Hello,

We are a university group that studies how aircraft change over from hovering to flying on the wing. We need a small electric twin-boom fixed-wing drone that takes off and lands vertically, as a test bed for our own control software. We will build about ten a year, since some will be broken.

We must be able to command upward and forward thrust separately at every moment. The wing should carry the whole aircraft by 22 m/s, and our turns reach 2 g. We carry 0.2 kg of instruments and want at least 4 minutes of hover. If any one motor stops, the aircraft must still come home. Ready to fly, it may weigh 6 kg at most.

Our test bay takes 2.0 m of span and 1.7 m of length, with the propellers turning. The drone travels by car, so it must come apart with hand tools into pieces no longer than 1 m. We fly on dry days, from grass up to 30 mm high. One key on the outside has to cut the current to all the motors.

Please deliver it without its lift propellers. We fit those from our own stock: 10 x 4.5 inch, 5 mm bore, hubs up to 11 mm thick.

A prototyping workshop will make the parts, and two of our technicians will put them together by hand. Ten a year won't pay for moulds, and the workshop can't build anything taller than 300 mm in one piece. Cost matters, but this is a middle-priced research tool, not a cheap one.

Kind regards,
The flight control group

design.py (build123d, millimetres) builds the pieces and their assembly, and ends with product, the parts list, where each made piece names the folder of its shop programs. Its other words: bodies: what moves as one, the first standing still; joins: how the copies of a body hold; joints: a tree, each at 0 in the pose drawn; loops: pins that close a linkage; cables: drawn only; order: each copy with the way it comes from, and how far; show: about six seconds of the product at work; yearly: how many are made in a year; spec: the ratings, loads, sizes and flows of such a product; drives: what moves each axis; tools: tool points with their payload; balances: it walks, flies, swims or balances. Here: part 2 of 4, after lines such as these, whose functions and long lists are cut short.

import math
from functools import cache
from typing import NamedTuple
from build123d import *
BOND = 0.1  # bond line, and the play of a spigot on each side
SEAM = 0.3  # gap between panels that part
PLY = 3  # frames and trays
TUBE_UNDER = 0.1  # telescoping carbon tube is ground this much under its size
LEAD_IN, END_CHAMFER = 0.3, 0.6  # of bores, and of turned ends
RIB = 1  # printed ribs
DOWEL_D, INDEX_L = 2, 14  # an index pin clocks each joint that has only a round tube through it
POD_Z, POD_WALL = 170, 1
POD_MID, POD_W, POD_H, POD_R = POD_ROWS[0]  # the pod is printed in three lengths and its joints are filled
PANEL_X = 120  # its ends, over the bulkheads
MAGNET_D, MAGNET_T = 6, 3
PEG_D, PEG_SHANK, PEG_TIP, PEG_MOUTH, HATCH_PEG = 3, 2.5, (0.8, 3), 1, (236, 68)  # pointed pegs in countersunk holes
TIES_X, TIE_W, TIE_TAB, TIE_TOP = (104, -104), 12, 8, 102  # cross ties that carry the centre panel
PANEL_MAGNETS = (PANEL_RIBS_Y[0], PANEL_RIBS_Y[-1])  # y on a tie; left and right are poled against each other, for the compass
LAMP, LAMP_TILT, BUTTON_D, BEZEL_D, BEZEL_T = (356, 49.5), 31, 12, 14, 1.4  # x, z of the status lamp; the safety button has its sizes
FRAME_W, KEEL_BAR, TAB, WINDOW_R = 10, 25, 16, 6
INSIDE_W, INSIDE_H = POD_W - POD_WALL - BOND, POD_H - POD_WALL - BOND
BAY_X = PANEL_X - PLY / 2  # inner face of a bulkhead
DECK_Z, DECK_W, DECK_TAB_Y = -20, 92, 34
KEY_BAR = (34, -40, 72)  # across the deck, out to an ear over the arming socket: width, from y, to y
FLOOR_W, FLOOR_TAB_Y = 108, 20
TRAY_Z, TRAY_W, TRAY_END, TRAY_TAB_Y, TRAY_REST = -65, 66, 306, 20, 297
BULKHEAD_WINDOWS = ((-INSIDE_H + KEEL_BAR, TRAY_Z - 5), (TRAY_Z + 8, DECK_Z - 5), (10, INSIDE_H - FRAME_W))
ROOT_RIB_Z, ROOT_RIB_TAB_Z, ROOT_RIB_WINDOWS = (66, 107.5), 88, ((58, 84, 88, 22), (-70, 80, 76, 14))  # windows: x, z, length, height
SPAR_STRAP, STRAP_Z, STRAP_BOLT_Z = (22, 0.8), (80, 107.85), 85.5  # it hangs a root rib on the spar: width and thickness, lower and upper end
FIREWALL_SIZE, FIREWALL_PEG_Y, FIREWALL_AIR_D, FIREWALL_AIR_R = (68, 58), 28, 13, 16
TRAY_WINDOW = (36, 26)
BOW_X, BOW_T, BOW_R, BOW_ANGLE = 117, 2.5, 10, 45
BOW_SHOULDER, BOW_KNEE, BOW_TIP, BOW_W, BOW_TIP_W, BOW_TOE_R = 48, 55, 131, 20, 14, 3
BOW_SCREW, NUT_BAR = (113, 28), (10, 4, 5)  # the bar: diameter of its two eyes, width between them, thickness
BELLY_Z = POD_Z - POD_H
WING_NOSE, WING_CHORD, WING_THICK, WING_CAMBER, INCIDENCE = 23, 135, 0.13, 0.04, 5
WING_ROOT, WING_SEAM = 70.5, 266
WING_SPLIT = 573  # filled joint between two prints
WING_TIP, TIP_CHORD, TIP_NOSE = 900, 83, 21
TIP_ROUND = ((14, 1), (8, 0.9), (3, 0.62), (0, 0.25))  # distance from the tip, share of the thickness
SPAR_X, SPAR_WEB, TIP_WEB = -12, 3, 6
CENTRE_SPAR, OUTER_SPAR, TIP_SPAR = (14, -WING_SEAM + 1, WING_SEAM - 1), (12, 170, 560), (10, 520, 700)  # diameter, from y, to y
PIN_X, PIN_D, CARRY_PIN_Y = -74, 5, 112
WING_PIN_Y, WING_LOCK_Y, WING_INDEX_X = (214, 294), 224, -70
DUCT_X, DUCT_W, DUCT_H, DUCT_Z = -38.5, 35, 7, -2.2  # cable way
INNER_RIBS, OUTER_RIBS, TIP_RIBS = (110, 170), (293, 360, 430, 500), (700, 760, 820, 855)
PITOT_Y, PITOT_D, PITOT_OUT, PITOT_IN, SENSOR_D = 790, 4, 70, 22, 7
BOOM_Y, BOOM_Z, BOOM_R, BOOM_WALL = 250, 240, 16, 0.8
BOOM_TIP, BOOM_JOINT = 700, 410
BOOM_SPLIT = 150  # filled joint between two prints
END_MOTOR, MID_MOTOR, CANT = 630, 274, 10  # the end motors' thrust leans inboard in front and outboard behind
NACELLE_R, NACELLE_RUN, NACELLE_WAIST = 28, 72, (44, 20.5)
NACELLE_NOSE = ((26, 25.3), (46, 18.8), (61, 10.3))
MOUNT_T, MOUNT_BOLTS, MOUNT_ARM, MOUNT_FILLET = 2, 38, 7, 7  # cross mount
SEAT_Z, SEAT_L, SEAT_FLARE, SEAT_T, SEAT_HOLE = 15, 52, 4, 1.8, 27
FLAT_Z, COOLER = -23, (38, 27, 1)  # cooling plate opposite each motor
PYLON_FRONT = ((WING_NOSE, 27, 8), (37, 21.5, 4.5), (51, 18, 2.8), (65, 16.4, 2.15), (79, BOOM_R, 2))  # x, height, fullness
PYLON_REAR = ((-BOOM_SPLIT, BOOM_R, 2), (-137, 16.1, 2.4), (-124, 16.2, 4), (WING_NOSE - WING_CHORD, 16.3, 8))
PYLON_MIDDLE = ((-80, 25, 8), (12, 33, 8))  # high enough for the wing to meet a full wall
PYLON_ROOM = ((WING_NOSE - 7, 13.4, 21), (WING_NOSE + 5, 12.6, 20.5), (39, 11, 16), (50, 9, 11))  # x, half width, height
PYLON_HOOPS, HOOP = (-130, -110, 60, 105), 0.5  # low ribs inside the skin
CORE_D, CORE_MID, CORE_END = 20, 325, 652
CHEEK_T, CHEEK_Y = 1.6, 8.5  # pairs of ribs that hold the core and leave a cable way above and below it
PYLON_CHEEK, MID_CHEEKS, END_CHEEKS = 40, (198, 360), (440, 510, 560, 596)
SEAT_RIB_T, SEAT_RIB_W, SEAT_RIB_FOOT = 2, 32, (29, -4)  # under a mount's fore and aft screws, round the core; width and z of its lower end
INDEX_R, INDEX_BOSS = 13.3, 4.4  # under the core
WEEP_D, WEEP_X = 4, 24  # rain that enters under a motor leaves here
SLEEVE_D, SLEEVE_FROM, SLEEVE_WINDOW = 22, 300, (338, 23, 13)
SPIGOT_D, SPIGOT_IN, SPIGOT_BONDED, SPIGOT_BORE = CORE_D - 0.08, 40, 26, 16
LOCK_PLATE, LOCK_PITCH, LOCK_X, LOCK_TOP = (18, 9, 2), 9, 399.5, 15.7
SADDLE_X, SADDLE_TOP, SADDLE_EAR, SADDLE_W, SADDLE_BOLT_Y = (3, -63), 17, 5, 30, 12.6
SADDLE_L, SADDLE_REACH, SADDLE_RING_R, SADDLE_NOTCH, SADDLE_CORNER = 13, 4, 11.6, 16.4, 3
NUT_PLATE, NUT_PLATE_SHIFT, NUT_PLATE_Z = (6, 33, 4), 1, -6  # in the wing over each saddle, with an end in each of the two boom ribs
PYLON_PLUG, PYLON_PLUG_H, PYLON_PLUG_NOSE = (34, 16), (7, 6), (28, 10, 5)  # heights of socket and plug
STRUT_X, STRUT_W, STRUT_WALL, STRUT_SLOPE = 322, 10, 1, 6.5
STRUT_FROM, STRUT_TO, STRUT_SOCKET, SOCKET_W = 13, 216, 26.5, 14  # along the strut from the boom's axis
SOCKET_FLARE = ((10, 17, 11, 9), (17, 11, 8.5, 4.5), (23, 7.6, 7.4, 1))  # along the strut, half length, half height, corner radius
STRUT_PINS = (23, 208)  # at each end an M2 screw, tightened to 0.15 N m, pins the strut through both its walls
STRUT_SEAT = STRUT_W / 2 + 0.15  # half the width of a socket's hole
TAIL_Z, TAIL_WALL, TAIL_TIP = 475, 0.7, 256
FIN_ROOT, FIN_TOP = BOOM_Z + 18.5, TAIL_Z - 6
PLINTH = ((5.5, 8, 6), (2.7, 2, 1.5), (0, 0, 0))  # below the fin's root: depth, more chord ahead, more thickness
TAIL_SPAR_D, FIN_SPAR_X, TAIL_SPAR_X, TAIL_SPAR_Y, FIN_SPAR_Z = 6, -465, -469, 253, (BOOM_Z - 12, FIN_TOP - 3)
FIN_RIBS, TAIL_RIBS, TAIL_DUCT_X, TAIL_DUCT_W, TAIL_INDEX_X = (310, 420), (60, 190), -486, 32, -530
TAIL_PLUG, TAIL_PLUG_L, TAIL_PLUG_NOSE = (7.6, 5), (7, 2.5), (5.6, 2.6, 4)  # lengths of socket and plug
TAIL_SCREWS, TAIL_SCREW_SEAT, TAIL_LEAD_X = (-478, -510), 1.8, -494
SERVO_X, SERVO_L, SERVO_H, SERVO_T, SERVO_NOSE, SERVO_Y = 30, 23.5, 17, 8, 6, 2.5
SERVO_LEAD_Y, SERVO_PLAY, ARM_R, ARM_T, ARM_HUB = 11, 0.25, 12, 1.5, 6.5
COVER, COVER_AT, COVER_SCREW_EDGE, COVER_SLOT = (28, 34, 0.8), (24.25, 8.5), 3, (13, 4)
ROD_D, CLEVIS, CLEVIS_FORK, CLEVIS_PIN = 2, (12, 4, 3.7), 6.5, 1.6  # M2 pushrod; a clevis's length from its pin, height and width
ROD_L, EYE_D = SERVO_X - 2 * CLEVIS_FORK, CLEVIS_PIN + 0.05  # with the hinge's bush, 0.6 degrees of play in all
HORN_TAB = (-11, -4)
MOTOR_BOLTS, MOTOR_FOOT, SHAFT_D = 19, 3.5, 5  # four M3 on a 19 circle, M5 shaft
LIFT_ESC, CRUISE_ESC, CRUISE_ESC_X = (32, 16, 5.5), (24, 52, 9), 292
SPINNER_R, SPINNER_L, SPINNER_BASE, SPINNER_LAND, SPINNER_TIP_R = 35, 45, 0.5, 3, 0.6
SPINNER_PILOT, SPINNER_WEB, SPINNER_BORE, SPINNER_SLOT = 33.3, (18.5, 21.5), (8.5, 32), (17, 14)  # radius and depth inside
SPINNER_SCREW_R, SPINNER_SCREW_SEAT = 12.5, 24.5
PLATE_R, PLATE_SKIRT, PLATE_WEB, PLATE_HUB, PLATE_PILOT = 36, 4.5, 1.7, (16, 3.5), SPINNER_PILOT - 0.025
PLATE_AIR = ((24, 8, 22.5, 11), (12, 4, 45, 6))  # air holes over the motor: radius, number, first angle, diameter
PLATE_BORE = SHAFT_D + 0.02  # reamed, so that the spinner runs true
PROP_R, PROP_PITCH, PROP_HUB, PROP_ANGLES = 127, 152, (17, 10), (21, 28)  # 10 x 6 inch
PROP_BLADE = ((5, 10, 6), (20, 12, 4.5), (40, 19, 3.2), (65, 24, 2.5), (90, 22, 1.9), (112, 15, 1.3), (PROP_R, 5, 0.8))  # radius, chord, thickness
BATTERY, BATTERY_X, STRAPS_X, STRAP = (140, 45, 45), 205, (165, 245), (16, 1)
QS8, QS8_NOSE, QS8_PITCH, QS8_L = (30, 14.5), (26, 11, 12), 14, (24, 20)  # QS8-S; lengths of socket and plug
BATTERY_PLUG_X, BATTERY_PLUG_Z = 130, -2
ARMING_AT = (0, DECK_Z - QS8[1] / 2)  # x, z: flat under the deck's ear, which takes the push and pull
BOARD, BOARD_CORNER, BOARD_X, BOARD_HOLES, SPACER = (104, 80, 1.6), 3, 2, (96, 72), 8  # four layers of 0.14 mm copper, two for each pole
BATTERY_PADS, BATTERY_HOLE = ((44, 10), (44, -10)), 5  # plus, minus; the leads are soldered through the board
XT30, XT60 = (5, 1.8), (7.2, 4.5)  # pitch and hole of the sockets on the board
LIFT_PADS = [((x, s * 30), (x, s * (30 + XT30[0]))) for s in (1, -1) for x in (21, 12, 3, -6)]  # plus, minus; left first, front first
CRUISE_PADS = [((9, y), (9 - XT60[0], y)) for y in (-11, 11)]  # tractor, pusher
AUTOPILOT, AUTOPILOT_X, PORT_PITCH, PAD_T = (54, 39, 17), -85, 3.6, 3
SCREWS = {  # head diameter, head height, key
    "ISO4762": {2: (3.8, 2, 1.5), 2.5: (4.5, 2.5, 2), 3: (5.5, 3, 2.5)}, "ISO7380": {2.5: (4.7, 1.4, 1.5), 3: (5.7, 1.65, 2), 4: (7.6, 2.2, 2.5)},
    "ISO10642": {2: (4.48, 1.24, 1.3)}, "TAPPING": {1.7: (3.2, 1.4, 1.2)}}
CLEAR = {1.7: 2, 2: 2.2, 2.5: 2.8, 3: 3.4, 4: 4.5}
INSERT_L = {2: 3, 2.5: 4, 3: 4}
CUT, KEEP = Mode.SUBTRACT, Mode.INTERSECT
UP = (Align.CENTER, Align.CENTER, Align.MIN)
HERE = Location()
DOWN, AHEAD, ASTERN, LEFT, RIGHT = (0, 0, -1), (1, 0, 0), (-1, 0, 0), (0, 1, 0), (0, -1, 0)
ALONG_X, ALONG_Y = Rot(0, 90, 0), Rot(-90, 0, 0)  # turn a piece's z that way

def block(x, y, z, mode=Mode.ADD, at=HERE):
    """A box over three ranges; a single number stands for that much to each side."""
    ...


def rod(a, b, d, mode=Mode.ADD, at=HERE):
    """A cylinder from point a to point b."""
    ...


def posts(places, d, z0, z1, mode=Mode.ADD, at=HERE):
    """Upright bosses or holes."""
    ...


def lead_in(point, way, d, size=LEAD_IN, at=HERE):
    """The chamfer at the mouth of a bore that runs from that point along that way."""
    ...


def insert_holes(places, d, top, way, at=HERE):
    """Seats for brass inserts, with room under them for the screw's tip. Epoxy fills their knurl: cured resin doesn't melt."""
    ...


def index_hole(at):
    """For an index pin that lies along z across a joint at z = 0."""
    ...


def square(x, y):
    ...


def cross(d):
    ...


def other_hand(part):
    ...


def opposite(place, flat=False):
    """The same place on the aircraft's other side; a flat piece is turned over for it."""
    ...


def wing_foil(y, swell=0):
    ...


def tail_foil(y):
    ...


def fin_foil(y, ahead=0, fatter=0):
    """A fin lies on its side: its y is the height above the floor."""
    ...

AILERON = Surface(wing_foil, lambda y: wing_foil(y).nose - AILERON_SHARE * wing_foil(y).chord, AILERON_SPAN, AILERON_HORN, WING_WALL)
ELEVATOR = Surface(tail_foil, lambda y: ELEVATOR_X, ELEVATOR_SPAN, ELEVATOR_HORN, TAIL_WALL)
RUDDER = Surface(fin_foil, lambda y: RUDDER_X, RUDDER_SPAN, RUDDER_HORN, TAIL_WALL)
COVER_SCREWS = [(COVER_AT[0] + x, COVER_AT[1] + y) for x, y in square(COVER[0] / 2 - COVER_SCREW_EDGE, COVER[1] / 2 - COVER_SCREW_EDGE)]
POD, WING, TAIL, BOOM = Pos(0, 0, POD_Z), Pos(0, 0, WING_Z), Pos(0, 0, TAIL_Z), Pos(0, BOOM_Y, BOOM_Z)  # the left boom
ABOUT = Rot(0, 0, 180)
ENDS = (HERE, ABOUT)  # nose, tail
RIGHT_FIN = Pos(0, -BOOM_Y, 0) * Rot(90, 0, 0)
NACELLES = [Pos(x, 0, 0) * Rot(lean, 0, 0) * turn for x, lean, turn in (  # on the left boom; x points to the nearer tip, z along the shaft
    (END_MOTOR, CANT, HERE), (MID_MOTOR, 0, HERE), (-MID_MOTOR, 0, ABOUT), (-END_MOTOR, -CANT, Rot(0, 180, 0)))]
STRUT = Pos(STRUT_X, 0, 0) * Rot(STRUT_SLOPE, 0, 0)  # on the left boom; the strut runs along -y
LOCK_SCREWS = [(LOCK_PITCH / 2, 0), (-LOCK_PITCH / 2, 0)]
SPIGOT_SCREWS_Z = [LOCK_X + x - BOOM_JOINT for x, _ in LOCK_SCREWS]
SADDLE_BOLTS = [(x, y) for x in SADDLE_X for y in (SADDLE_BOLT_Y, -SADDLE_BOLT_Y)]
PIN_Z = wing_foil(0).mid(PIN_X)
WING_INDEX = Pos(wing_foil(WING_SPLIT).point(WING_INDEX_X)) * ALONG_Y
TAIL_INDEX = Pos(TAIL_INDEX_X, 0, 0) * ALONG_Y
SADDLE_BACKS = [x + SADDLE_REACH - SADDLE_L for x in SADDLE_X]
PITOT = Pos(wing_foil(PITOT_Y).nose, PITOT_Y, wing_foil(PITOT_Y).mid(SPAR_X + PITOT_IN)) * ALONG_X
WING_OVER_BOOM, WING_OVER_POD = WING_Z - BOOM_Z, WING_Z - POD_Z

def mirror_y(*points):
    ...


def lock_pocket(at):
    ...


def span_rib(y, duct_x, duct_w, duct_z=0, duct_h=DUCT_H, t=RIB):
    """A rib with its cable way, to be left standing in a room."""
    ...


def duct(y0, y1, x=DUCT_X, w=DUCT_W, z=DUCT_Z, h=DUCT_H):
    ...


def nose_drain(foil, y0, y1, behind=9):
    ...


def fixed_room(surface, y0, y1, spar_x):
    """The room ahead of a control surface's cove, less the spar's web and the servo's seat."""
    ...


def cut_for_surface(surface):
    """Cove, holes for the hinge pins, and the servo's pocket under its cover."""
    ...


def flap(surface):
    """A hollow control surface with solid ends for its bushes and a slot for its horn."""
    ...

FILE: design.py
@cache
def tip_panel():
    start, straight = WING_SPLIT + BOND / 2, WING_TIP - TIP_ROUND[0][0]
    tip = [wing_foil(WING_TIP - d) for d, _ in TIP_ROUND]
    tip = [f._replace(nose=f.nose - 9 * (1 - share), chord=f.chord - 12 * (1 - share), thick=f.thick * share) for f, (_, share) in zip(tip, TIP_ROUND)]
    with BuildPart() as room:
        add(fixed_room(AILERON, start + 1.5, straight - 2, SPAR_X))
        add([span_rib(y, DUCT_X + 12, 12, -0.5, 4) for y in TIP_RIBS], mode=CUT)
        block((SPAR_X - TIP_WEB / 2, SPAR_X + TIP_WEB / 2), (TIP_RIBS[0], WING_TIP), 20, CUT)  # it takes over from the spar
        block((0, WING_NOSE), (PITOT_Y - 6, PITOT_Y + 6), 20, CUT)
    with BuildPart() as wing:
        loft([wing_foil(y).outline() for y in (start, straight)], ruled=True)
        loft([f.outline() for f in tip])
        add(room.part, mode=CUT)
        cut_for_surface(AILERON)
        rod((SPAR_X, 0, 0), (SPAR_X, TIP_SPAR[2] + 1.5, 0), TIP_SPAR[0] + BOND, CUT)
        lead_in((SPAR_X, start, 0), LEFT, TIP_SPAR[0] + BOND)
        index_hole(WING_INDEX)
        duct(WING_SPLIT, WING_SPLIT + 3, w=16, h=5)
        nose_drain(wing_foil, WING_SPLIT, straight - 4)
        rod((SPAR_X - 4, PITOT_Y - 10, 0), (SPAR_X + 4, PITOT_Y - 10, 0), 5, CUT)
    return wing.part


def make_left_tip_panel():
    with BuildPart() as wing:
        add(tip_panel())
        posts([(0, 0)], SENSOR_D + BOND, -PITOT_IN - 2, 5, CUT, PITOT)
    return wing.part


def make_right_tip_panel():
    return other_hand(tip_panel())


@cache
def make_left_aileron():
    return flap(AILERON)


def make_right_aileron():
    return other_hand(make_left_aileron())


@cache
def make_left_tailplane():
    """Half of the tailplane, with the stub that sits on the fin. The halves are bonded on their spar."""
    screws, stub = [(x, BOOM_Y) for x in TAIL_SCREWS], Pos(0, BOOM_Y, -TAIL_Z) * Rot(90, 0, 0)
    with BuildPart() as room:
        add(fixed_room(ELEVATOR, 1.5, BOOM_Y - 7, TAIL_SPAR_X))
        add([span_rib(y, TAIL_LEAD_X, 22, 0, 5) for y in TAIL_RIBS], mode=CUT)
    with BuildPart() as tail:
        loft([tail_foil(y).outline() for y in (BOND / 2, TAIL_TIP)], ruled=True)
        extrude(stub * fin_foil(FIN_TOP).outline(), TAIL_Z - FIN_TOP - 1, dir=(0, 0, 1))
        add(room.part, mode=CUT)
        cut_for_surface(ELEVATOR)
        rod((TAIL_SPAR_X, 0, 0), (TAIL_SPAR_X, TAIL_SPAR_Y + 0.5, 0), TAIL_SPAR_D + BOND, CUT)
        lead_in((TAIL_SPAR_X, BOND / 2, 0), LEFT, TAIL_SPAR_D + BOND)
        index_hole(TAIL_INDEX)
        duct(0, 3, TAIL_LEAD_X, 22, 0, 5)
        posts(screws, CLEAR[2.5], -10, 10, CUT)
        posts(screws, 5, TAIL_SCREW_SEAT, 10, CUT)
        block(TAIL_PLUG[0] / 2 + BOND, (-9, 0), 2.5, CUT, Pos(TAIL_LEAD_X, BOOM_Y))
        block(TAIL_PLUG[0] / 2 + BOND, TAIL_PLUG[1] / 2 + BOND, (-10, 2.5), CUT, Pos(TAIL_LEAD_X, BOOM_Y))
    return tail.part


def make_right_tailplane():
    return other_hand(make_left_tailplane())


@cache
def make_left_elevator():
    return flap(ELEVATOR)


def make_right_elevator():
    return other_hand(make_left_elevator())


@cache
def make_right_fin():
    with BuildPart() as room:
        add(fixed_room(RUDDER, FIN_ROOT + 1.5, FIN_TOP - 7, FIN_SPAR_X))
        add([span_rib(y, TAIL_DUCT_X, TAIL_DUCT_W, 0, 5) for y in FIN_RIBS], mode=CUT)
    with BuildPart() as fin:
        loft([fin_foil(y).outline() for y in (FIN_ROOT, FIN_TOP)], ruled=True)
        add(room.part, mode=CUT)
        cut_for_surface(RUDDER)
        rod((FIN_SPAR_X, 0, 0), (FIN_SPAR_X, FIN_SPAR_Z[1] + 0.5, 0), TAIL_SPAR_D + BOND, CUT)
        lead_in((FIN_SPAR_X, FIN_ROOT, 0), LEFT, TAIL_SPAR_D + BOND)
        duct(FIN_ROOT, FIN_ROOT + 3, TAIL_LEAD_X, 10, 0, 5.5)
        block(TAIL_PLUG[0] / 2 + BOND, (-9, 0), TAIL_PLUG[1] / 2 + BOND, CUT, Pos(TAIL_LEAD_X, FIN_TOP))
        insert_holes([(x, 0) for x in TAIL_SCREWS], 2.5, FIN_TOP, -1, ALONG_Y)
    return fin.part


def make_left_fin():
    return other_hand(make_right_fin())


@cache
def make_right_rudder():
    return flap(RUDDER)


def make_left_rudder():
    return other_hand(make_right_rudder())


# ================================================================ booms
def boom_body(x0, motor, x1, wall=0):
    """A length of boom with the swelling of one nacelle; at the boom's tip it closes to a nose."""
    r, big, (dx, waist) = BOOM_R - wall, NACELLE_R - wall, NACELLE_WAIST
    with BuildSketch() as profile:
        with BuildLine():
            Polyline((x1, 0), (x0, 0), (x0, r), (motor - NACELLE_RUN, r))
            rise = (motor - NACELLE_RUN, r), (motor - dx, waist - wall), (motor, big)
            if x1 > END_MOTOR:
                Spline(*rise, *[(motor + x - wall / 2, y - wall) for x, y in NACELLE_NOSE], (x1, 0), tangents=((1, 0), (0.25, -1)))
            else:
                Spline(*rise, (motor + dx, waist - wall), (motor + NACELLE_RUN, r), tangents=((1, 0), (1, 0)))
                Polyline((motor + NACELLE_RUN, r), (x1, r), (x1, 0))
        make_face()
    revolve(profile.sketch, Axis.X)


def seat_notch(at, grow, floor):
    with BuildSketch(Plane(at * Plane.XZ.location)) as notch:
        Polygon(*[(s * (SEAT_L / 2 + grow + flare), z) for s, flare, z in ((-1, 0, floor), (1, 0, floor), (1, SEAT_FLARE, 30), (-1, SEAT_FLARE, 30))], align=None)
    extrude(notch.sketch, NACELLE_R + 5, both=True, mode=CUT)


def leave_nacelle_walls(at):
    """In a boom's room: the motor's seat with its bosses, two ribs that are bonded round the core, and the frame of the cooling plate."""
    seat_notch(at, 1.3, SEAT_Z - SEAT_T)
    foot, low = SEAT_RIB_FOOT
    for x in (MOUNT_BOLTS / 2, -MOUNT_BOLTS / 2):
        with BuildSketch(Plane(at * Plane.YZ.offset(x).location)) as rib:
            Polygon((-foot / 2, low), (foot / 2, low), (SEAT_RIB_W / 2, SEAT_Z), (-SEAT_RIB_W / 2, SEAT_Z), align=None)
        extrude(rib.sketch, SEAT_RIB_T / 2, both=True, mode=CUT)
    posts(cross(MOUNT_BOLTS), 8, SEAT_Z - 6, SEAT_Z, CUT, at)
    block(45, NACELLE_R, (-NACELLE_R - 1, FLAT_Z + BOOM_WALL), CUT, at)
    block(COOLER[0] / 2 + 1.5, COOLER[1] / 2 + 1.5, (-NACELLE_R - 1, FLAT_Z + COOLER[2] + 1), CUT, at)


def cut_nacelle(at, upright=True):
    if upright:
        posts([(WEEP_X, 0), (-WEEP_X, 0)], WEEP_D, -NACELLE_R, FLAT_Z + 3, CUT, at)
    seat_notch(at, 0, SEAT_Z)
    block(45, NACELLE_R, (-NACELLE_R - 1, FLAT_Z), CUT, at)
    block(COOLER[0] / 2 + 0.2, COOLER[1] / 2 + 0.2, (-NACELLE_R, FLAT_Z + COOLER[2]), CUT, at)
    block(COOLER[0] / 2 - 2, COOLER[1] / 2 - 2, (-NACELLE_R, FLAT_Z + 3), CUT, at)
    posts([(0, 0)], SEAT_HOLE, SEAT_Z - SEAT_T - 1, SEAT_Z + 1, CUT, at)
    insert_holes(cross(MOUNT_BOLTS), 3, SEAT_Z, -1, at)


def leave_cheeks(*places):
    for x in places:
        for side in (1, -1):
            block((x - CHEEK_T / 2, x + CHEEK_T / 2), (side * CHEEK_Y, side * 30), 30, CUT)


def core_bore(x0, x1, d=CORE_D, mode=CUT):
    rod((x0, 0, 0), (x1, 0, 0), d + BOND, mode)


def boom_index(x, roll=0):
    """An index pin's place. At the joints that part it leans, so that an end boom fits on its own side only."""
    return Rot(roll, 0, 0) * Pos(x, 0, -INDEX_R) * ALONG_X


def leave_index_boss(x, roll=0):
    block(INDEX_L / 2 + 1.5, INDEX_BOSS / 2, (-BOOM_R, INDEX_BOSS / 2 - INDEX_R), CUT, Rot(roll, 0, 0) * Pos(x, 0, 0))


def make_front_boom():
    at, start = Pos(END_MOTOR, 0, 0), BOOM_JOINT + SEAM
    with BuildPart() as room:
        boom_body(start + 2, END_MOTOR, BOOM_TIP - 2, BOOM_WALL)
        leave_nacelle_walls(at)
        leave_cheeks(*END_CHEEKS)
        leave_index_boss(BOOM_JOINT)
    with BuildPart() as boom:
        boom_body(start, END_MOTOR, BOOM_TIP)
        add(room.part, mode=CUT)
        cut_nacelle(at)
        core_bore(BOOM_JOINT, CORE_END + 0.5)
        lead_in((start, 0, 0), (1, 0, 0), CORE_D + BOND)
        index_hole(boom_index(BOOM_JOINT))
    return boom.part


@cache
def make_left_rear_boom():
    """It is built pointing forward, like the front boom. Its motor hangs underneath, and the fin's spar passes through plinth and core."""
    at, start, fin = ABOUT * NACELLES[3], BOOM_JOINT + SEAM, ABOUT * Pos(0, 0, -BOOM_Z) * Rot(90, 0, 0)
    with BuildPart() as room:
        boom_body(start + 2, END_MOTOR, BOOM_TIP - 2, BOOM_WALL)
        leave_nacelle_walls(at)
        leave_cheeks(*END_CHEEKS)
        leave_index_boss(BOOM_JOINT, -CANT)
        posts([(-FIN_SPAR_X, 0)], TAIL_SPAR_D + 4, 8, BOOM_R, CUT)
    with BuildPart() as boom:
        boom_body(start, END_MOTOR, BOOM_TIP)
        loft([fin * fin_foil(FIN_ROOT - BOND, ahead, fatter)._replace(y=FIN_ROOT - BOND - depth).outline() for depth, ahead, fatter in PLINTH])
        add(room.part, mode=CUT)
        cut_nacelle(at, upright=False)
        core_bore(BOOM_JOINT, CORE_END + 0.5)
        lead_in((start, 0, 0), (1, 0, 0), CORE_D + BOND)
        index_hole(boom_index(BOOM_JOINT, -CANT))
        posts([(-FIN_SPAR_X, 0)], TAIL_SPAR_D + BOND, 5, 20, CUT)
        lead_in((-FIN_SPAR_X, 0, FIN_ROOT - BOND - BOOM_Z), DOWN, TAIL_SPAR_D + BOND)
        block((-TAIL_LEAD_X - 5, -TAIL_LEAD_X + 8), 3, (10, 20), CUT)
    return boom.part


def make_right_rear_boom():
    return other_hand(make_left_rear_boom())


@cache
def make_nacelle_a():
    """The middle boom's outer length, front left and rear right: a nacelle, a strut's flared socket and the lock of the joint."""
    at, start, lock = NACELLES[1], BOOM_SPLIT + BOND / 2, Pos(LOCK_X, 0, LOCK_TOP)
    with BuildPart() as room:
        boom_body(start, MID_MOTOR, BOOM_JOINT - 2, BOOM_WALL)
        leave_nacelle_walls(at)
        leave_cheeks(start + CHEEK_T / 2, *MID_CHEEKS)
        leave_index_boss(BOOM_SPLIT)
        leave_index_boss(BOOM_JOINT, CANT)
        block(SOCKET_W / 2, (-STRUT_SOCKET, -5), SOCKET_W / 2, CUT, STRUT)
        block(LOCK_PLATE[0] / 2 + 1.5, LOCK_PLATE[1] / 2 + 1.2, (-8, 2), CUT, lock)
    with BuildPart() as boom:
        boom_body(start, MID_MOTOR, BOOM_JOINT)
        for y, a, b, r in SOCKET_FLARE:
            with BuildSketch(Plane(STRUT * Plane.XZ.offset(y).location)):
                RectangleRounded(2 * a, 2 * b, r)
        loft()
        block(SOCKET_W / 2, (-STRUT_SOCKET, -STRUT_FROM), SOCKET_W / 2, at=STRUT)
        add(room.part, mode=CUT)
        cut_nacelle(at)
        core_bore(0, CORE_MID)
        core_bore(SLEEVE_FROM, BOOM_JOINT, SLEEVE_D + BOND)
        lead_in((BOOM_JOINT, 0, 0), (-1, 0, 0), SLEEVE_D + BOND)
        block(STRUT_SEAT, (-STRUT_SOCKET - 5, -STRUT_FROM), STRUT_SEAT, CUT, STRUT)
        posts([(0, -STRUT_PINS[0])], CLEAR[2], -SOCKET_W, STRUT_SEAT + 0.7, CUT, STRUT)
        posts([(0, -STRUT_PINS[0])], 4.4, -SOCKET_W, -SOCKET_W / 2, CUT, STRUT)
        lead_in((start, 0, 0), AHEAD, CORE_D + BOND)
        index_hole(boom_index(BOOM_SPLIT))
        index_hole(boom_index(BOOM_JOINT, CANT))
        lock_pocket(lock)
        posts(LOCK_SCREWS, CLEAR[2], -8, 0, CUT, lock)
    return boom.part


def make_nacelle_b():
    return other_hand(make_nacelle_a())


def pylon_section(x, height, fullness):
    """Round below, and above as high and as square as the row says."""
    turns = [math.pi * k / 16 for k in range(17)]
    reach = lambda t: (abs(math.cos(t)) ** fullness + abs(math.sin(t)) ** fullness) ** (-1 / fullness)
    points = [Vector(x, BOOM_R * reach(t) * math.cos(t), height * reach(t) * math.sin(t)) for t in turns]
    top = Edge.make_spline(points, [(0, 0, 1), (0, 0, -1)], parameters=turns)
    return Face(Wire([top, Edge.make_three_point_arc(points[-1], (x, 0, -BOOM_R), points[0])]))


def make_pylon():
    """The middle boom under the wing. Its top follows the wing's underside and is open for the saddles, which stop
    against two pairs of cheeks, and for the plug, which sits on two ribs over the core."""
    foil, front, rear, inner = wing_foil(-30), WING_NOSE + 0.3, WING_NOSE - WING_CHORD - 0.3, BOOM_R - BOOM_WALL
    under = foil._replace(z=foil.z + WING_OVER_BOOM - SEAM, nose=front).skin(front, rear, -1)
    corners = [under @ 1, Vector(rear, foil.y, 40), Vector(front, foil.y, 40), under @ 0]
    with BuildPart() as room:
        rod((-BOOM_SPLIT, 0, 0), (BOOM_SPLIT, 0, 0), 2 * inner)
        block((SADDLE_BACKS[1] - CHEEK_T / 2, WING_NOSE - 6), inner - 0.05, (0, 40))
        block((SADDLE_X[1] - 42, 0), inner - 2.5, (0, 40))
        for x, w, top in PYLON_ROOM:
            with BuildSketch(Plane.YZ.offset(x)):
                Rectangle(2 * w, top, align=(Align.CENTER, Align.MIN))
        loft(ruled=True)
        for x in PYLON_HOOPS:
            with BuildSketch(Plane.YZ.offset(x)):
                Circle(BOOM_R)
                Circle(inner - HOOP, mode=CUT)
            extrude(amount=RIB, mode=CUT)
        leave_cheeks(-BOOM_SPLIT + CHEEK_T / 2, *[x - BOND - CHEEK_T / 2 for x in SADDLE_BACKS], PYLON_CHEEK, BOOM_SPLIT - CHEEK_T / 2)
        for way in (1, -1):
            leave_index_boss(way * BOOM_SPLIT)
            block(CHEEK_T / 2, BOOM_R, (5, SADDLE_TOP - PYLON_PLUG_H[1] - BOND), CUT, Pos(DUCT_X + way * PYLON_PLUG[0] / 3, 0))
        core_bore(-BOOM_SPLIT, BOOM_SPLIT, mode=Mode.ADD)
        posts(SADDLE_BOLTS, 4.9, -BOOM_R, 0)
    with BuildPart() as pylon:
        loft([pylon_section(*row) for row in PYLON_REAR])
        loft([pylon_section(*row) for row in (PYLON_REAR[-1], *PYLON_MIDDLE, PYLON_FRONT[0])], ruled=True)
        loft([pylon_section(*row) for row in PYLON_FRONT])
        extrude(pylon_section(*PYLON_FRONT[-1]), BOOM_SPLIT - PYLON_FRONT[-1][0], dir=(1, 0, 0))
        extrude(Face(Wire([under, *Wire.make_polygon(corners, close=False).edges()])), 60, dir=(0, 1, 0), mode=CUT)
        add(room.part, mode=CUT)
        for way in (1, -1):
            lead_in((way * BOOM_SPLIT, 0, 0), (-way, 0, 0), CORE_D + BOND)
            index_hole(boom_index(way * BOOM_SPLIT))
    return pylon.part


# ================================================================ flat pieces: the outline, then the sheet
def sheet(outline, thickness):
    with BuildPart() as piece:
        extrude(outline, thickness / 2, both=True)
    return piece.part


def slots(places, w, h):
    """Slots for tabs."""
    with Locations(*places):
        Rectangle(w + 2 * BOND, h + 2 * BOND, mode=CUT)


def bulkhead_outline():
    """x across the pod, y up."""
    with BuildSketch() as outline:
        RectangleRounded(2 * INSIDE_W, 2 * INSIDE_H, POD_R - POD_WALL - BOND)
        for z0, z1 in BULKHEAD_WINDOWS:
            with Locations((0, (z0 + z1) / 2)):
                RectangleRounded(2 * (INSIDE_W - FRAME_W - (z0 > 0) * 6), z1 - z0, WINDOW_R, mode=CUT)
        slots([(y, z + PLY / 2) for z, at in ((DECK_Z, DECK_TAB_Y), (TRAY_Z, TRAY_TAB_Y), (-INSIDE_H, FLOOR_TAB_Y)) for y in (at, -at)], TAB, PLY)
        slots([(s * (WING_ROOT - BOND - PLY / 2), ROOT_RIB_TAB_Z) for s in (1, -1)], PLY, TAB)
        slots([(0, BATTERY_PLUG_Z)], *QS8)
        with Locations(*[(s * 48, BATTERY_PLUG_Z - 2) for s in (1, -1)]):
            SlotOverall(42, 14, mode=CUT)
        with Locations(*[(s * 54, KEEL_BAR / 2 - INSIDE_H + 1) for s in (1, -1)]):
            SlotOverall(30, 10, mode=CUT)
    return outline.sketch


def tabs(ends, y):
    with Locations(*[(x, s * y) for x in ends for s in (1, -1)]):
        Rectangle(PLY, TAB)


def floor_outline():
    """It carries the landing bows' screws."""
    with BuildSketch() as outline:
        Rectangle(2 * BAY_X, FLOOR_W)
        tabs((PANEL_X, -PANEL_X), FLOOR_TAB_Y)
        with GridLocations(70, 0, 3, 1):
            RectangleRounded(60, FLOOR_W - 16, WINDOW_R, mode=CUT)
        with Locations(*square(*BOW_SCREW)):
            Circle(CLEAR[4] / 2, mode=CUT)
    return outline.sketch


def deck_outline():
    with BuildSketch() as outline:
        Rectangle(2 * BAY_X, DECK_W)
        tabs((PANEL_X, -PANEL_X), DECK_TAB_Y)
        for x, y, w, h in ((BOARD_X, 0, 84, 72), (84, 0, 54, 72), (AUTOPILOT_X, 0, 34, 18), (AUTOPILOT_X, 28, 52, 16), (AUTOPILOT_X, -28, 52, 16)):
            with Locations((x, y)):
                RectangleRounded(w, h, WINDOW_R, mode=CUT)
        with Locations((ARMING_AT[0], (KEY_BAR[1] + KEY_BAR[2]) / 2)):
            Rectangle(KEY_BAR[0], KEY_BAR[2] - KEY_BAR[1])
        with Locations((BOARD_X, 0)), GridLocations(*BOARD_HOLES, 2, 2):
            Circle(CLEAR[3] / 2, mode=CUT)
    return outline.sketch


def tray_outline():
    """The battery's in front; the radios' and the payload's behind."""
    with BuildSketch() as outline:
        with Locations(((PANEL_X + PLY / 2 + TRAY_END) / 2, 0)):
            Rectangle(TRAY_END - PANEL_X - PLY / 2, TRAY_W)
        tabs((PANEL_X,), TRAY_TAB_Y)
        with Locations(*[(x, s * TRAY_W / 2) for x in STRAPS_X for s in (1, -1)]):
            RectangleRounded(STRAP[0] + 3, TRAY_W - BATTERY[1], 1, mode=CUT)  # waists for the straps
        with Locations((BATTERY_X + 4, 0)), GridLocations(44, 0, 3, 1):
            RectangleRounded(*TRAY_WINDOW, WINDOW_R, mode=CUT)
        with Locations((BATTERY_X - BATTERY[0] / 2, 0), (CRUISE_ESC_X - 3, 0)):
            SlotOverall(BATTERY[1] - 3, 13, rotation=90, mode=CUT)
    return outline.sketch


def root_rib_outline():
    """The spar stands in its notch; in flight it hangs on the spar by its strap, and passes the lift to both bulkheads. x along the pod, y up."""
    low, high = ROOT_RIB_Z
    with BuildSketch() as outline:
        with Locations((0, (low + high) / 2)):
            Rectangle(2 * BAY_X, high - low)
        with Locations((PANEL_X, ROOT_RIB_TAB_Z), (-PANEL_X, ROOT_RIB_TAB_Z)):
            Rectangle(PLY, TAB)
        with Locations((SPAR_X, WING_OVER_POD + 5)):
            SlotCenterToCenter(10, CENTRE_SPAR[0] + BOND, rotation=90, mode=CUT)
        with Locations((PIN_X, WING_OVER_POD + PIN_Z)):
            Circle((PIN_D + BOND) / 2, mode=CUT)
        with Locations((DUCT_X - 2, WING_OVER_POD + DUCT_Z - 1)):
            SlotOverall(DUCT_W + 1, DUCT_H + 3, mode=CUT)
        with Locations((SPAR_X, STRAP_BOLT_Z)):
            Circle(CLEAR[3] / 2, mode=CUT)
        for x, z, length, height in ROOT_RIB_WINDOWS:
            with Locations((x, z)):
                SlotOverall(length, height, mode=CUT)
        slots([(x, TIE_TOP - PLY / 2) for x in TIES_X], TIE_TAB, PLY)
    return outline.sketch


def spar_strap_outline():
    """About the spar's axis: a closed eye round the spar, and a hole for the bolt under it."""
    low, high = (z - WING_OVER_POD for z in STRAP_Z)
    with BuildSketch() as outline:
        with Locations((0, (low + high) / 2)):
            RectangleRounded(SPAR_STRAP[0], high - low, 7)
        Circle((CENTRE_SPAR[0] + BOND) / 2, mode=CUT)
        with Locations((0, STRAP_BOLT_Z - WING_OVER_POD)):
            Circle(3.2 / 2, mode=CUT)
    return outline.sketch


def cross_tie_outline():
    """Between the root ribs, under the centre panel."""
    with BuildSketch() as outline:
        Rectangle(TIE_W, 2 * (WING_ROOT - BOND - PLY))
        Rectangle(TIE_TAB, 2 * (WING_ROOT - BOND))
        Circle((PEG_D + 0.6) / 2, mode=CUT)
        with Locations(*[(0, y) for y in PANEL_MAGNETS]):
            Circle((MAGNET_D + BOND) / 2, mode=CUT)
    return outline.sketch


def nut_bar_outline():
    with BuildSketch() as outline:
        Rectangle(NUT_BAR[1], 2 * BOW_SCREW[1])
        with Locations(*mirror_y((0, BOW_SCREW[1]))):
            Circle(NUT_BAR[0] / 2)
    return outline.sketch


def nut_plate_outline():
    """About the boom's centre line; it reaches further inboard, into the thicker rib."""
    with BuildSketch() as outline:
        with Locations((0, -NUT_PLATE_SHIFT)):
            RectangleRounded(*NUT_PLATE[:2], 1)
    return outline.sketch


def firewall_outline():
    with BuildSketch() as outline:
        RectangleRounded(*FIREWALL_SIZE, 18)
        Circle(4, mode=CUT)
        with Locations(*cross(MOTOR_BOLTS)):
            Circle(CLEAR[3] / 2, mode=CUT)
        with PolarLocations(FIREWALL_AIR_R, 4, 45):
            Circle(FIREWALL_AIR_D / 2, mode=CUT)
        with Locations((FIREWALL_PEG_Y, 0), (-FIREWALL_PEG_Y, 0)):
            Circle(PEG_D / 2, mode=CUT)
    return outline.sketch


def cross_mount_outline():
    with BuildSketch() as outline:
        for angle in (0, 90):
            SlotCenterToCenter(MOUNT_BOLTS, MOUNT_ARM, rotation=angle)
        fillet(outline.vertices().sort_by_distance((0, 0))[:4], MOUNT_FILLET)
        Circle(3.5, mode=CUT)  # for the shaft's end
        with Locations(*cross(MOTOR_BOLTS), *cross(MOUNT_BOLTS)):
            Circle(CLEAR[3] / 2, mode=CUT)
    return outline.sketch


def cooling_plate_outline():
    with BuildSketch() as outline:
        RectangleRounded(*COOLER[:2], 1.5)
    return outline.sketch


def servo_cover_outline():
    with BuildSketch() as outline:
        RectangleRounded(*COVER[:2], 1)
        with Locations((SERVO_X - COVER_AT[0], -COVER_AT[1])):
            SlotOverall(*COVER_SLOT, mode=CUT)
        with Locations(*[(x - COVER_AT[0], y - COVER_AT[1]) for x, y in COVER_SCREWS]):
            Circle(CLEAR[1.7] / 2, mode=CUT)
    return outline.sketch

def horn_outline():
    """About the hinge: a tab for the surface's slot, and an eye under the hinge.."""
    with BuildSketch() as outline:
        Polygon((HORN_TAB[0], 0), (HORN_TAB[0], -4.5), (-1.3, -ARM_R - 2), (1.3, -ARM_R + 2), (HORN_TAB[1], -5.5), (HORN_TAB[1], 0), align=None)
        with Locations((0, -ARM_R)):
            Circle(2.6)
    return outline.sketch


def lock_plate_outline():
    with BuildSketch() as outline:
        SlotOverall(*LOCK_PLATE[:2])
    return outline.sketch


def foam_pad_outline():
    """Under the autopilot."""
    with BuildSketch() as outline:
        RectangleRounded(AUTOPILOT[0] - 4, AUTOPILOT[1] - 4, 3)
    return outline.sketch


def make_bulkhead():
    return sheet(bulkhead_outline(), PLY)


def make_floor():
    return sheet(floor_outline(), PLY)


def make_deck():
    return sheet(deck_outline(), PLY)


def make_tray():
    return sheet(tray_outline(), PLY)


def make_root_rib():
    return sheet(root_rib_outline(), PLY)


def make_cross_tie():
    return sheet(cross_tie_outline(), PLY)


def make_firewall():
    return sheet(firewall_outline(), PLY)


def make_cross_mount():
    return sheet(cross_mount_outline(), MOUNT_T)


def make_cooling_plate():
    return sheet(cooling_plate_outline(), COOLER[2])


def make_servo_cover():
    return sheet(servo_cover_outline(), COVER[2])


def make_horn():
    with BuildPart() as horn:
        add(sheet(horn_outline(), ARM_T))
        posts([(0, -ARM_R)], EYE_D, -ARM_T, ARM_T, CUT)
    return horn.part


def make_spar_strap():
    return sheet(spar_strap_outline(), SPAR_STRAP[1])


def make_foam_pad():
    return sheet(foam_pad_outline(), PAD_T)


def make_lock_plate():
    with BuildPart() as plate:
        extrude(lock_plate_outline(), -LOCK_PLATE[2])
        with Locations(*LOCK_SCREWS):
            CounterSinkHole(CLEAR[2] / 2, SCREWS["ISO10642"][2][0] / 2, counter_sink_angle=90)
    return plate.part


def make_nut_bar():
    """Bonded on the floor, so that a landing bow is changed from outside."""
    with BuildPart() as bar:
        extrude(nut_bar_outline(), NUT_BAR[2])
        posts(mirror_y((0, BOW_SCREW[1])), 4, 0, NUT_BAR[2], CUT)  # M4
    return bar.part


def make_nut_plate():
    with BuildPart() as plate:
        extrude(nut_plate_outline(), NUT_PLATE[2])
        posts(mirror_y((0, SADDLE_BOLT_Y)), 2.5, 0, NUT_PLATE[2], CUT)  # M2.5
    return plate.part


def make_power_board():
    with BuildPart() as board:
        with BuildSketch():
            RectangleRounded(*BOARD[:2], BOARD_CORNER)
            with GridLocations(*BOARD_HOLES, 2, 2):
                Circle(3.2 / 2, mode=CUT)
            with Locations(*BATTERY_PADS):
                Circle(BATTERY_HOLE / 2, mode=CUT)
            for pairs, (_, hole) in ((LIFT_PADS, XT30), (CRUISE_PADS, XT60)):
                with Locations(*[pad for pair in pairs for pad in pair]):
                    Circle(hole / 2, mode=CUT)
        extrude(amount=BOARD[2])
    return board.part


# ================================================================ metal pieces
BOW_ANKLE = BOW_KNEE + (BELLY_Z - BOW_T) / math.tan(math.radians(BOW_ANGLE))


def make_landing_bow():
    """One strip under the belly: two knees, two feet."""
    shift = BOW_T * math.tan(math.radians(BOW_ANGLE / 2))
    top = [(BOW_KNEE, BELLY_Z), (BOW_ANKLE, BOW_T), (BOW_TIP, BOW_T)]
    under = [(BOW_TIP, 0), (BOW_ANKLE - shift, 0), (BOW_KNEE - shift, BELLY_Z - BOW_T)]
    right = top + under
    with BuildPart() as bow:
        with BuildSketch(Plane.YZ) as profile:
            Polygon(*[(-y, z) for y, z in right], *right[::-1], align=None)
            for corners, r in (((top[1], under[2]), BOW_R), ((top[0], under[1]), BOW_R + BOW_T)):
                fillet([v for v in profile.vertices() if any(math.dist((abs(v.X), v.Y), c) < 0.01 for c in corners)], r)
        extrude(amount=BOW_W, both=True)
        with BuildSketch() as plan:
            half = [(BOW_TIP_W / 2, -BOW_TIP), (BOW_W / 2, -BOW_SHOULDER), (BOW_W / 2, BOW_SHOULDER), (BOW_TIP_W / 2, BOW_TIP)]
            Polygon(*half, *[(-x, y) for x, y in half[::-1]], align=None)
            fillet([v for v in plan.vertices() if abs(v.Y) > BOW_KNEE], BOW_TOE_R)
        extrude(amount=BELLY_Z, mode=KEEP)
        posts(mirror_y((BOW_SCREW[0] - BOW_X, BOW_SCREW[1])), CLEAR[4], BELLY_Z - 5, BELLY_Z, CUT)
    return bow.part


def make_strut():
    """Square tube along y, from the end in the pod to the end in the boom; its two M2 threads lie square to each other."""
    with BuildPart() as strut:
        block(STRUT_W / 2, (-STRUT_TO, -STRUT_FROM), STRUT_W / 2)
        block(STRUT_W / 2 - STRUT_WALL, STRUT_TO, STRUT_W / 2 - STRUT_WALL, CUT)
        posts([(0, -STRUT_PINS[0])], 2, -STRUT_W, STRUT_W, CUT)
        rod((-STRUT_W, -STRUT_PINS[1], 0), (STRUT_W, -STRUT_PINS[1], 0), 2, CUT)
    return strut.part


def sleeve_window():
    with BuildSketch() as window:
        RectangleRounded(*SLEEVE_WINDOW[1:], 3.5)
    return window.sketch


def make_boom_sleeve():
    """Bonded on the middle core; it takes the spigot. The cables enter it from below."""
    with BuildPart() as sleeve:
        rod((SLEEVE_FROM, 0, 0), (BOOM_JOINT, 0, 0), SLEEVE_D)
        rod((SLEEVE_FROM, 0, 0), (BOOM_JOINT, 0, 0), CORE_D, CUT)
        lead_in((BOOM_JOINT, 0, 0), (-1, 0, 0), CORE_D)
        lead_in((SLEEVE_FROM, 0, 0), (1, 0, 0), CORE_D)
        extrude(Pos(SLEEVE_WINDOW[0], 0) * sleeve_window(), -SLEEVE_D, mode=CUT)
        posts([(LOCK_X + x, y) for x, y in LOCK_SCREWS], CLEAR[2], 0, SLEEVE_D, CUT)
    return sleeve.part


def make_boom_spigot():
    """About the joint's plane: +z is bonded into the outer core, -z plugs into the sleeve."""
    with BuildPart() as spigot:
        posts([(0, 0)], SPIGOT_D, -SPIGOT_IN, 0)
        posts([(0, 0)], CORE_D - 2 - BOND, 0, SPIGOT_BONDED)
        ends = spigot.edges().filter_by(GeomType.CIRCLE).sort_by(Axis.Z)
        chamfer([ends[0], ends[-1]], END_CHAMFER)
        posts([(0, 0)], SPIGOT_BORE, -SPIGOT_IN, SPIGOT_BONDED, CUT)
        for z in SPIGOT_SCREWS_Z:
            rod((0, 0, z), (-SPIGOT_D, 0, z), 2, CUT)  # M2
    return spigot.part


def saddle_outline():
    """x across the boom, y up: a ring on the core, and two ears with the cable way between them."""
    corner = (SADDLE_W / 2, SADDLE_TOP - 2 * SADDLE_EAR)
    turn = math.atan2(corner[1], corner[0]) - math.acos(SADDLE_RING_R / math.hypot(*corner))
    right = [(SADDLE_RING_R * math.cos(turn), SADDLE_RING_R * math.sin(turn)), corner, (SADDLE_W / 2, SADDLE_TOP)]
    with BuildSketch() as outline:
        with BuildLine():
            Polyline(*right, *[(-x, y) for x, y in right[::-1]])
            ThreePointArc((-right[0][0], right[0][1]), (0, -SADDLE_RING_R), right[0])
        make_face()
        with Locations((0, SADDLE_TOP)):
            RectangleRounded(SADDLE_NOTCH, 2 * (SADDLE_TOP - SADDLE_RING_R), SADDLE_CORNER, mode=CUT)
    return outline.sketch


def make_saddle():
    """Along z. The bolts pass at z = 0, where the ring is cut away so that a key reaches them."""
    with BuildPart() as saddle:
        extrude(Pos(0, 0, SADDLE_REACH) * saddle_outline(), SADDLE_L, dir=(0, 0, -1))
        block(SADDLE_W, (-SADDLE_W, SADDLE_TOP - SADDLE_EAR), (-SADDLE_REACH, SADDLE_L), CUT)
        block(SADDLE_NOTCH / 2, SADDLE_W, (-SADDLE_REACH, SADDLE_L), CUT)
        posts([(0, 0)], CORE_D + BOND, -SADDLE_L, 0, CUT)
        lead_in((0, 0, SADDLE_REACH - SADDLE_L), (0, 0, 1), CORE_D + BOND)
        for s in (1, -1):
            rod((s * SADDLE_BOLT_Y, 0, 0), (s * SADDLE_BOLT_Y, SADDLE_TOP, 0), CLEAR[2.5], CUT)
    return saddle.part


def make_wing_pin():
    """Bonded in the outer wing; the lock screw is threaded right through it."""
    lock = WING_LOCK_Y - WING_PIN_Y[0]
    with BuildPart() as pin:
        posts([(0, 0)], PIN_D, 0, WING_PIN_Y[1] - WING_PIN_Y[0])
        chamfer(pin.edges().filter_by(GeomType.CIRCLE), END_CHAMFER)
        rod((0, -PIN_D, lock), (0, PIN_D, lock), 2.5, CUT)  # M2.5
    return pin.part


def make_pushrod():
    """Threaded M2 from end to end: half a turn of a clevis trims its surface by one degree."""
    with BuildPart() as stud:
        posts([(0, 0)], ROD_D, -ROD_L, 0)
        chamfer(stud.edges().sort_by(Axis.Z)[0], ROD_D * 0.12)
    return stud.part


def cone_radius(z):
    return SPINNER_R + (SPINNER_TIP_R - SPINNER_R) * (z - SPINNER_LAND) / (SPINNER_L - SPINNER_LAND)


SPINNER_INSIDE = [(SPINNER_PILOT, 0), (SPINNER_PILOT, SPINNER_LAND), SPINNER_WEB, (SPINNER_BORE[0], SPINNER_WEB[1]), SPINNER_BORE, (0, SPINNER_BORE[1])]
SPINNER_SCREWS = [(0, SPINNER_SCREW_R), (0, -SPINNER_SCREW_R)]


def make_spinner():
    with BuildPart() as cone:
        with BuildSketch(Plane.XZ):
            Polygon((0, SPINNER_L), *SPINNER_INSIDE[::-1], (SPINNER_R, 0), (SPINNER_R, SPINNER_LAND), (SPINNER_TIP_R, SPINNER_L), align=None)
        revolve()
        block(SPINNER_R + 1, SPINNER_SLOT[0] / 2, (0, SPINNER_SLOT[1]), CUT)  # for the blades
        posts(SPINNER_SCREWS, CLEAR[2.5], 0, SPINNER_L, CUT)
        posts(SPINNER_SCREWS, 5, SPINNER_SCREW_SEAT, SPINNER_L, CUT)
    return cone.part


PLATE_OUTSIDE = [(SHAFT_D / 2, PLATE_HUB[1]), (PLATE_HUB[0], PLATE_HUB[1]), (PLATE_HUB[0], PLATE_WEB), (PLATE_PILOT - LEAD_IN, PLATE_WEB),
                 (PLATE_PILOT, PLATE_WEB - LEAD_IN), (PLATE_PILOT, SPINNER_BASE), (PLATE_R, SPINNER_BASE), (PLATE_R, -PLATE_SKIRT)]
PLATE_INSIDE = [(PLATE_R - 1, -PLATE_SKIRT), (PLATE_R - 1, -0.7), (SPINNER_PILOT - 1.5, -0.7), (SPINNER_PILOT - 1.5, 0), (SHAFT_D / 2, 0)]


def make_back_plate():
    """It sits on the motor and centres the spinner; its skirt closes the gap to the pod, and its holes let the motor breathe through the spinner's slots."""
    with BuildPart() as plate:
        with BuildSketch(Plane.XZ):
            Polygon(*(PLATE_OUTSIDE + PLATE_INSIDE)[::-1], align=None)
        revolve()
        posts([(0, 0)], PLATE_BORE, -1, PLATE_HUB[1], CUT)
        posts(SPINNER_SCREWS, 2.5, -1, PLATE_HUB[1], CUT)  # M2.5
        for radius, count, first_angle, d in PLATE_AIR:
            with PolarLocations(radius, count, first_angle):
                Cylinder(d / 2, 4 * PLATE_HUB[1], mode=CUT)
    return plate.part


# ================================================================ bought pieces
def make_screw(kind, d, length):
    head, high, key = SCREWS[kind][d]
    with BuildPart() as screw:
        posts([(0, 0)], d, -length, 0)
        chamfer(screw.edges().sort_by(Axis.Z)[0], d * 0.12)
        if kind == "ISO10642":
            with Locations((0, 0, -high)):
                Cone(d / 2, head / 2, high, align=UP)
        else:
            posts([(0, 0)], head, 0, high)
            fillet(screw.edges().sort_by(Axis.Z)[-1], high * (0.1 if kind == "ISO4762" else 0.6))
        with BuildSketch(Plane.XY.offset(0 if kind == "ISO10642" else high)):
            if kind == "TAPPING":
                for angle in (0, 90):
                    Rectangle(1.4 * key, 0.4, rotation=angle)
            else:
                RegularPolygon(key / 2, 6, major_radius=False)
        extrude(amount=-0.55 * high, mode=CUT)
    return screw.part


def make_ring(outside, bore, z0, z1):
    """Washer, insert, spacer, magnet, carbon tube or rod."""
    with BuildPart() as ring:
        posts([(0, 0)], outside, z0, z1)
        if bore:
            posts([(0, 0)], bore, z0, z1, CUT)
    return ring.part


def make_dowel(length):
    with BuildPart() as pin:
        posts([(0, 0)], DOWEL_D, 0, length)
        chamfer(pin.edges().filter_by(GeomType.CIRCLE), 0.2)
    return pin.part


def make_clevis():
    """About its pin, which lies along z; the threaded barrel points to +x."""
    long, high, wide = CLEVIS
    with BuildPart() as clevis:
        with BuildSketch():
            with Locations((long / 2 - high / 4, 0)):
                RectangleRounded(long + high / 2, high, 1)
        extrude(amount=wide / 2, both=True)
        block((-high, CLEVIS_FORK), high, ARM_T / 2 + BOND, CUT)
        posts([(0, 0)], CLEVIS_PIN, -wide / 2, wide / 2)
        rod((CLEVIS_FORK, 0, 0), (long, 0, 0), ROD_D, CUT)
    return clevis.part


def make_rear_core():
    """Once it is bonded in, it is drilled for the fin's spar through the hole in the boom's plinth."""
    with BuildPart() as core:
        add(make_carbon_tube(CORE_D, BOOM_JOINT, CORE_END))
        rod((-CORE_D, 0, -FIN_SPAR_X), (CORE_D, 0, -FIN_SPAR_X), TAIL_SPAR_D, CUT)
    return core.part


def make_insert(d):
    return make_ring(d + 1, d, -INSERT_L[d], 0)


def make_carbon_tube(d, z0, z1):
    return make_ring(d - TUBE_UNDER, d - 2, z0, z1)


def make_lock_nut(d, flats, hexagon, high):
    with BuildPart() as nut:
        with BuildSketch():
            RegularPolygon(flats / 2, 6, major_radius=False)
        extrude(amount=hexagon)
        posts([(0, 0)], flats - 0.5, 0, high)
        fillet(nut.edges().sort_by(Axis.Z)[-1], 0.6)
        posts([(0, 0)], d, 0, high, CUT)
    return nut.part


def make_motor_base(bell, height, stator, stack, stud):
    """Foot with four tapped holes, and the tube that holds the two ball bearings."""
    with BuildPart() as base:
        with BuildSketch():
            Circle(bell / 2 - 1.5)
            with PolarLocations(bell / 2 - 1.5, 4, 45):
                Circle(bell / 2 - 9, mode=CUT)
        extrude(amount=MOTOR_FOOT)
        posts([(0, 0)], 0.4 * stator, 0, height - 3)
        posts(cross(MOTOR_BOLTS), 3, 0, MOTOR_FOOT, CUT)
        posts([(0, 0)], 4.1, 0, height, CUT)
    return base.part


def make_motor_windings(bell, height, stator, stack, stud):
    middle = (MOTOR_FOOT + height - 2.6) / 2
    with BuildPart() as windings:
        posts([(0, 0)], stator, middle - stack / 2, middle + stack / 2)
        posts([(0, 0)], stator - 2, MOTOR_FOOT + 0.4, height - 3)
        posts([(0, 0)], 0.4 * stator, 0, height, CUT)
        with PolarLocations(0.42 * stator, 12):
            Box(0.3 * stator, 0.04 * stator, 2 * height, mode=CUT)  # between the twelve coils
    return windings.part


def make_motor_bell(bell, height, stator, stack, stud):
    with BuildPart() as rotor:
        posts([(0, 0)], bell, MOTOR_FOOT + 0.5, height - 1)
        chamfer(rotor.edges().sort_by(Axis.Z)[-1], 1.5)
        posts([(0, 0)], stator + 0.5, 0, height - 2.5, CUT)
        with BuildSketch(Plane.XY.offset(height)):
            with PolarLocations(0.37 * stator, 6, 30):
                SlotOverall(0.24 * stator, 2.6, rotation=90)  # air windows
        extrude(amount=-3, mode=CUT)
        posts([(0, 0)], 12, height - 2.5, height)
        posts([(0, 0)], 4, 0.5, height)
        posts([(0, 0)], SHAFT_D, height, height + stud)
        chamfer(rotor.edges().sort_by(Axis.Z)[-1], 0.5)
    return rotor.part


def make_propeller():
    """Two blades along x; it pulls toward +z and turns against the clock as seen from behind."""
    sections = []
    for r, chord, thick in PROP_BLADE:
        twist = min(math.degrees(math.atan2(PROP_PITCH, 2 * math.pi * r)), 1.4 * r)
        with BuildSketch(Plane.YZ.offset(r).rotated((-twist, 0, 0))) as section:
            with BuildLine():
                for bulge in (0.7, -0.3):
                    ThreePointArc((-chord / 2, 0), (0, bulge * thick), (chord / 2, 0))
            make_face()
        sections.append(section.sketch.face())
    with BuildPart() as blade:
        loft(sections)
    with BuildPart() as propeller:
        Cylinder(PROP_HUB[0] / 2, PROP_HUB[1], rotation=(0, 0, 90))
        add([turn * blade.part for turn in ENDS])
        Cylinder((SHAFT_D + BOND) / 2, PROP_HUB[1], mode=CUT)
    return propeller.part


def make_servo_case():
    """About its output, which points to +z; the case lies toward -x and -z."""
    with BuildPart() as case:
        block((SERVO_NOSE - SERVO_L, SERVO_NOSE), SERVO_T / 2, (-SERVO_Y - SERVO_H, -SERVO_Y))
        fillet(case.edges().filter_by(Axis.Z), 0.8)
        posts([(0, 0)], 4.1, -SERVO_Y - 3, 0, CUT)
    return case.part


def make_servo_arm():
    """The output shaft with its arm along +x."""
    with BuildPart() as arm:
        with BuildSketch():
            with Locations((ARM_R / 2, 0)):
                SlotCenterToCenter(ARM_R, 4)
            with Locations((ARM_R, 0)):
                Circle(EYE_D / 2, mode=CUT)
        extrude(amount=ARM_T / 2, both=True)
        posts([(0, 0)], ARM_HUB, -SERVO_Y + 0.2, ARM_T / 2)
        posts([(0, 0)], 4, -SERVO_Y - 2.9, 0)
        posts([(0, 0)], 3.4, 0, ARM_T / 2 + 1)
    return arm.part


def make_case(size, corner=1.5):
    """The outside of an electronic unit, standing on z = 0."""
    with BuildPart() as case:
        Box(*size, align=UP)
        fillet(case.edges().filter_by(Axis.Z), corner)
        chamfer(case.edges().group_by(Axis.Z)[-1], corner / 3)
    return case.part


def make_radio(size, aerial):
    with BuildPart() as radio:
        add(make_case(size))
        posts([(0, aerial[0] - size[1] / 2)], aerial[0], size[2], size[2] + aerial[1])
        fillet(radio.edges().sort_by(Axis.Z)[-1], aerial[0] / 3)
    return radio.part


def make_lift_controller():
    """Its transistors face down: their heat spreader lies on the cooling plate, and the board with its pads is on top."""
    l, w, h = LIFT_ESC
    with BuildPart() as unit:
        block(l / 2, w / 2, (0, 1.5))
        with GridLocations(l / 4, w / 2, 3, 2):
            Box(5, 6, h - 1, align=UP)
        block(l / 2, w / 2, (h - 2.6, h - 1))
        block(2.5, 2.5, (h - 1, h))
    return unit.part


def make_cruise_controller():
    """Its board, and the transistors under their sink, which stands in the air that passes through the pod."""
    l, w, h = CRUISE_ESC
    with BuildPart() as unit:
        Box(l, w, h - 1, align=UP)
        fillet(unit.edges().filter_by(Axis.Z), 1.5)
        with GridLocations(l / 5, 0, 3, 1):
            Box(l / 8, w / 2, h, align=UP)
    return unit.part


def make_autopilot():
    l, w, h = AUTOPILOT
    with BuildPart() as unit:
        add(make_case((l, w, h - 3), 3))
        with Locations((0, 0, h - 3)), GridLocations(0, w - 12, 1, 2):
            Box(l - 8, 8, 3, align=UP)  # two rows of sockets
    return unit.part


def make_strap():
    """Round the battery or the payload, and under the tray."""
    w, high = BATTERY[1], BATTERY[2] + PLY
    with BuildPart() as strap:
        with BuildSketch(Plane.YZ):
            RectangleRounded(w + 2 * STRAP[1], high + 2 * STRAP[1], STRAP[1])
            Rectangle(w, high, mode=CUT)
        extrude(amount=STRAP[0] / 2, both=True)
    return strap.part


def make_socket(size, nose):
    """The fixed half of a keyed connector, mouth at z = 0; size is its diameter or its two widths, and its length."""
    with BuildPart() as socket:
        connector_body(size, -1)
        connector_nose(nose, BOND, CUT)
    return socket.part


def make_plug(size, nose):
    with BuildPart() as plug:
        connector_body(size, 1)
        connector_nose(nose, 0, Mode.ADD)
    return plug.part


def connector_body(size, way):
    if len(size) == 2:
        posts([(0, 0)], size[0], 0, way * size[1])
    else:
        block(size[0] / 2, size[1] / 2, (0, way * size[2]))


def connector_nose(size, play, mode):
    w, h, deep = size
    key = min(w, h) / 3
    with BuildSketch() as nose:
        Polygon(*[(x + math.copysign(play, x), y + math.copysign(play, y)) for x, y in (
            (-w / 2, -h / 2), (w / 2 - key, -h / 2), (w / 2, key - h / 2), (w / 2, h / 2 - key), (w / 2 - key, h / 2), (-w / 2, h / 2))], align=None)
    extrude(nose.sketch, -deep - play, mode=mode)


def make_button_body():
    """Of the safety switch and of the status lamp."""
    with BuildPart() as body:
        posts([(0, 0)], BUTTON_D, -14, 0)
        posts([(0, 0)], BEZEL_D, -BEZEL_T, 0.4)
        chamfer(body.edges().sort_by(Axis.Z)[-1], 0.5)
        posts([(0, 0)], 4.6, -3, 1, CUT)
    return body.part


def make_pitot():
    with BuildPart() as tube:
        posts([(0, 0)], PITOT_D, -PITOT_IN, PITOT_OUT)
        fillet(tube.edges().sort_by(Axis.Z)[-1], 1.2)
        posts([(0, 0)], SENSOR_D, -PITOT_IN, 1)
        posts([(0, 0)], 1.2, PITOT_OUT - 20, PITOT_OUT, CUT)
    return tube.part


# ================================================================ where the copies stand; left side first, front first
def spread(frames, spots, z=0, turn=HERE):
    return [f * Pos(x, y, z) * turn for f in frames for x, y in spots]


def at_stations(place, flat=False):
    """Aileron, elevator and rudder on the left, then on the right."""
    wing, tail, fin = (f * s.frame() * place for f, s in ((WING, AILERON), (TAIL, ELEVATOR), (RIGHT_FIN, RUDDER)))
    return [wing, tail, opposite(fin, flat), opposite(wing, flat), opposite(tail, flat), fin]


def interleaved(lists):
    return [place for group in zip(*lists) for place in group]


RIGHT_BOOM, LEFT_FIN = opposite(BOOM), opposite(RIGHT_FIN)
POD_ENDS = [POD * end for end in ENDS]
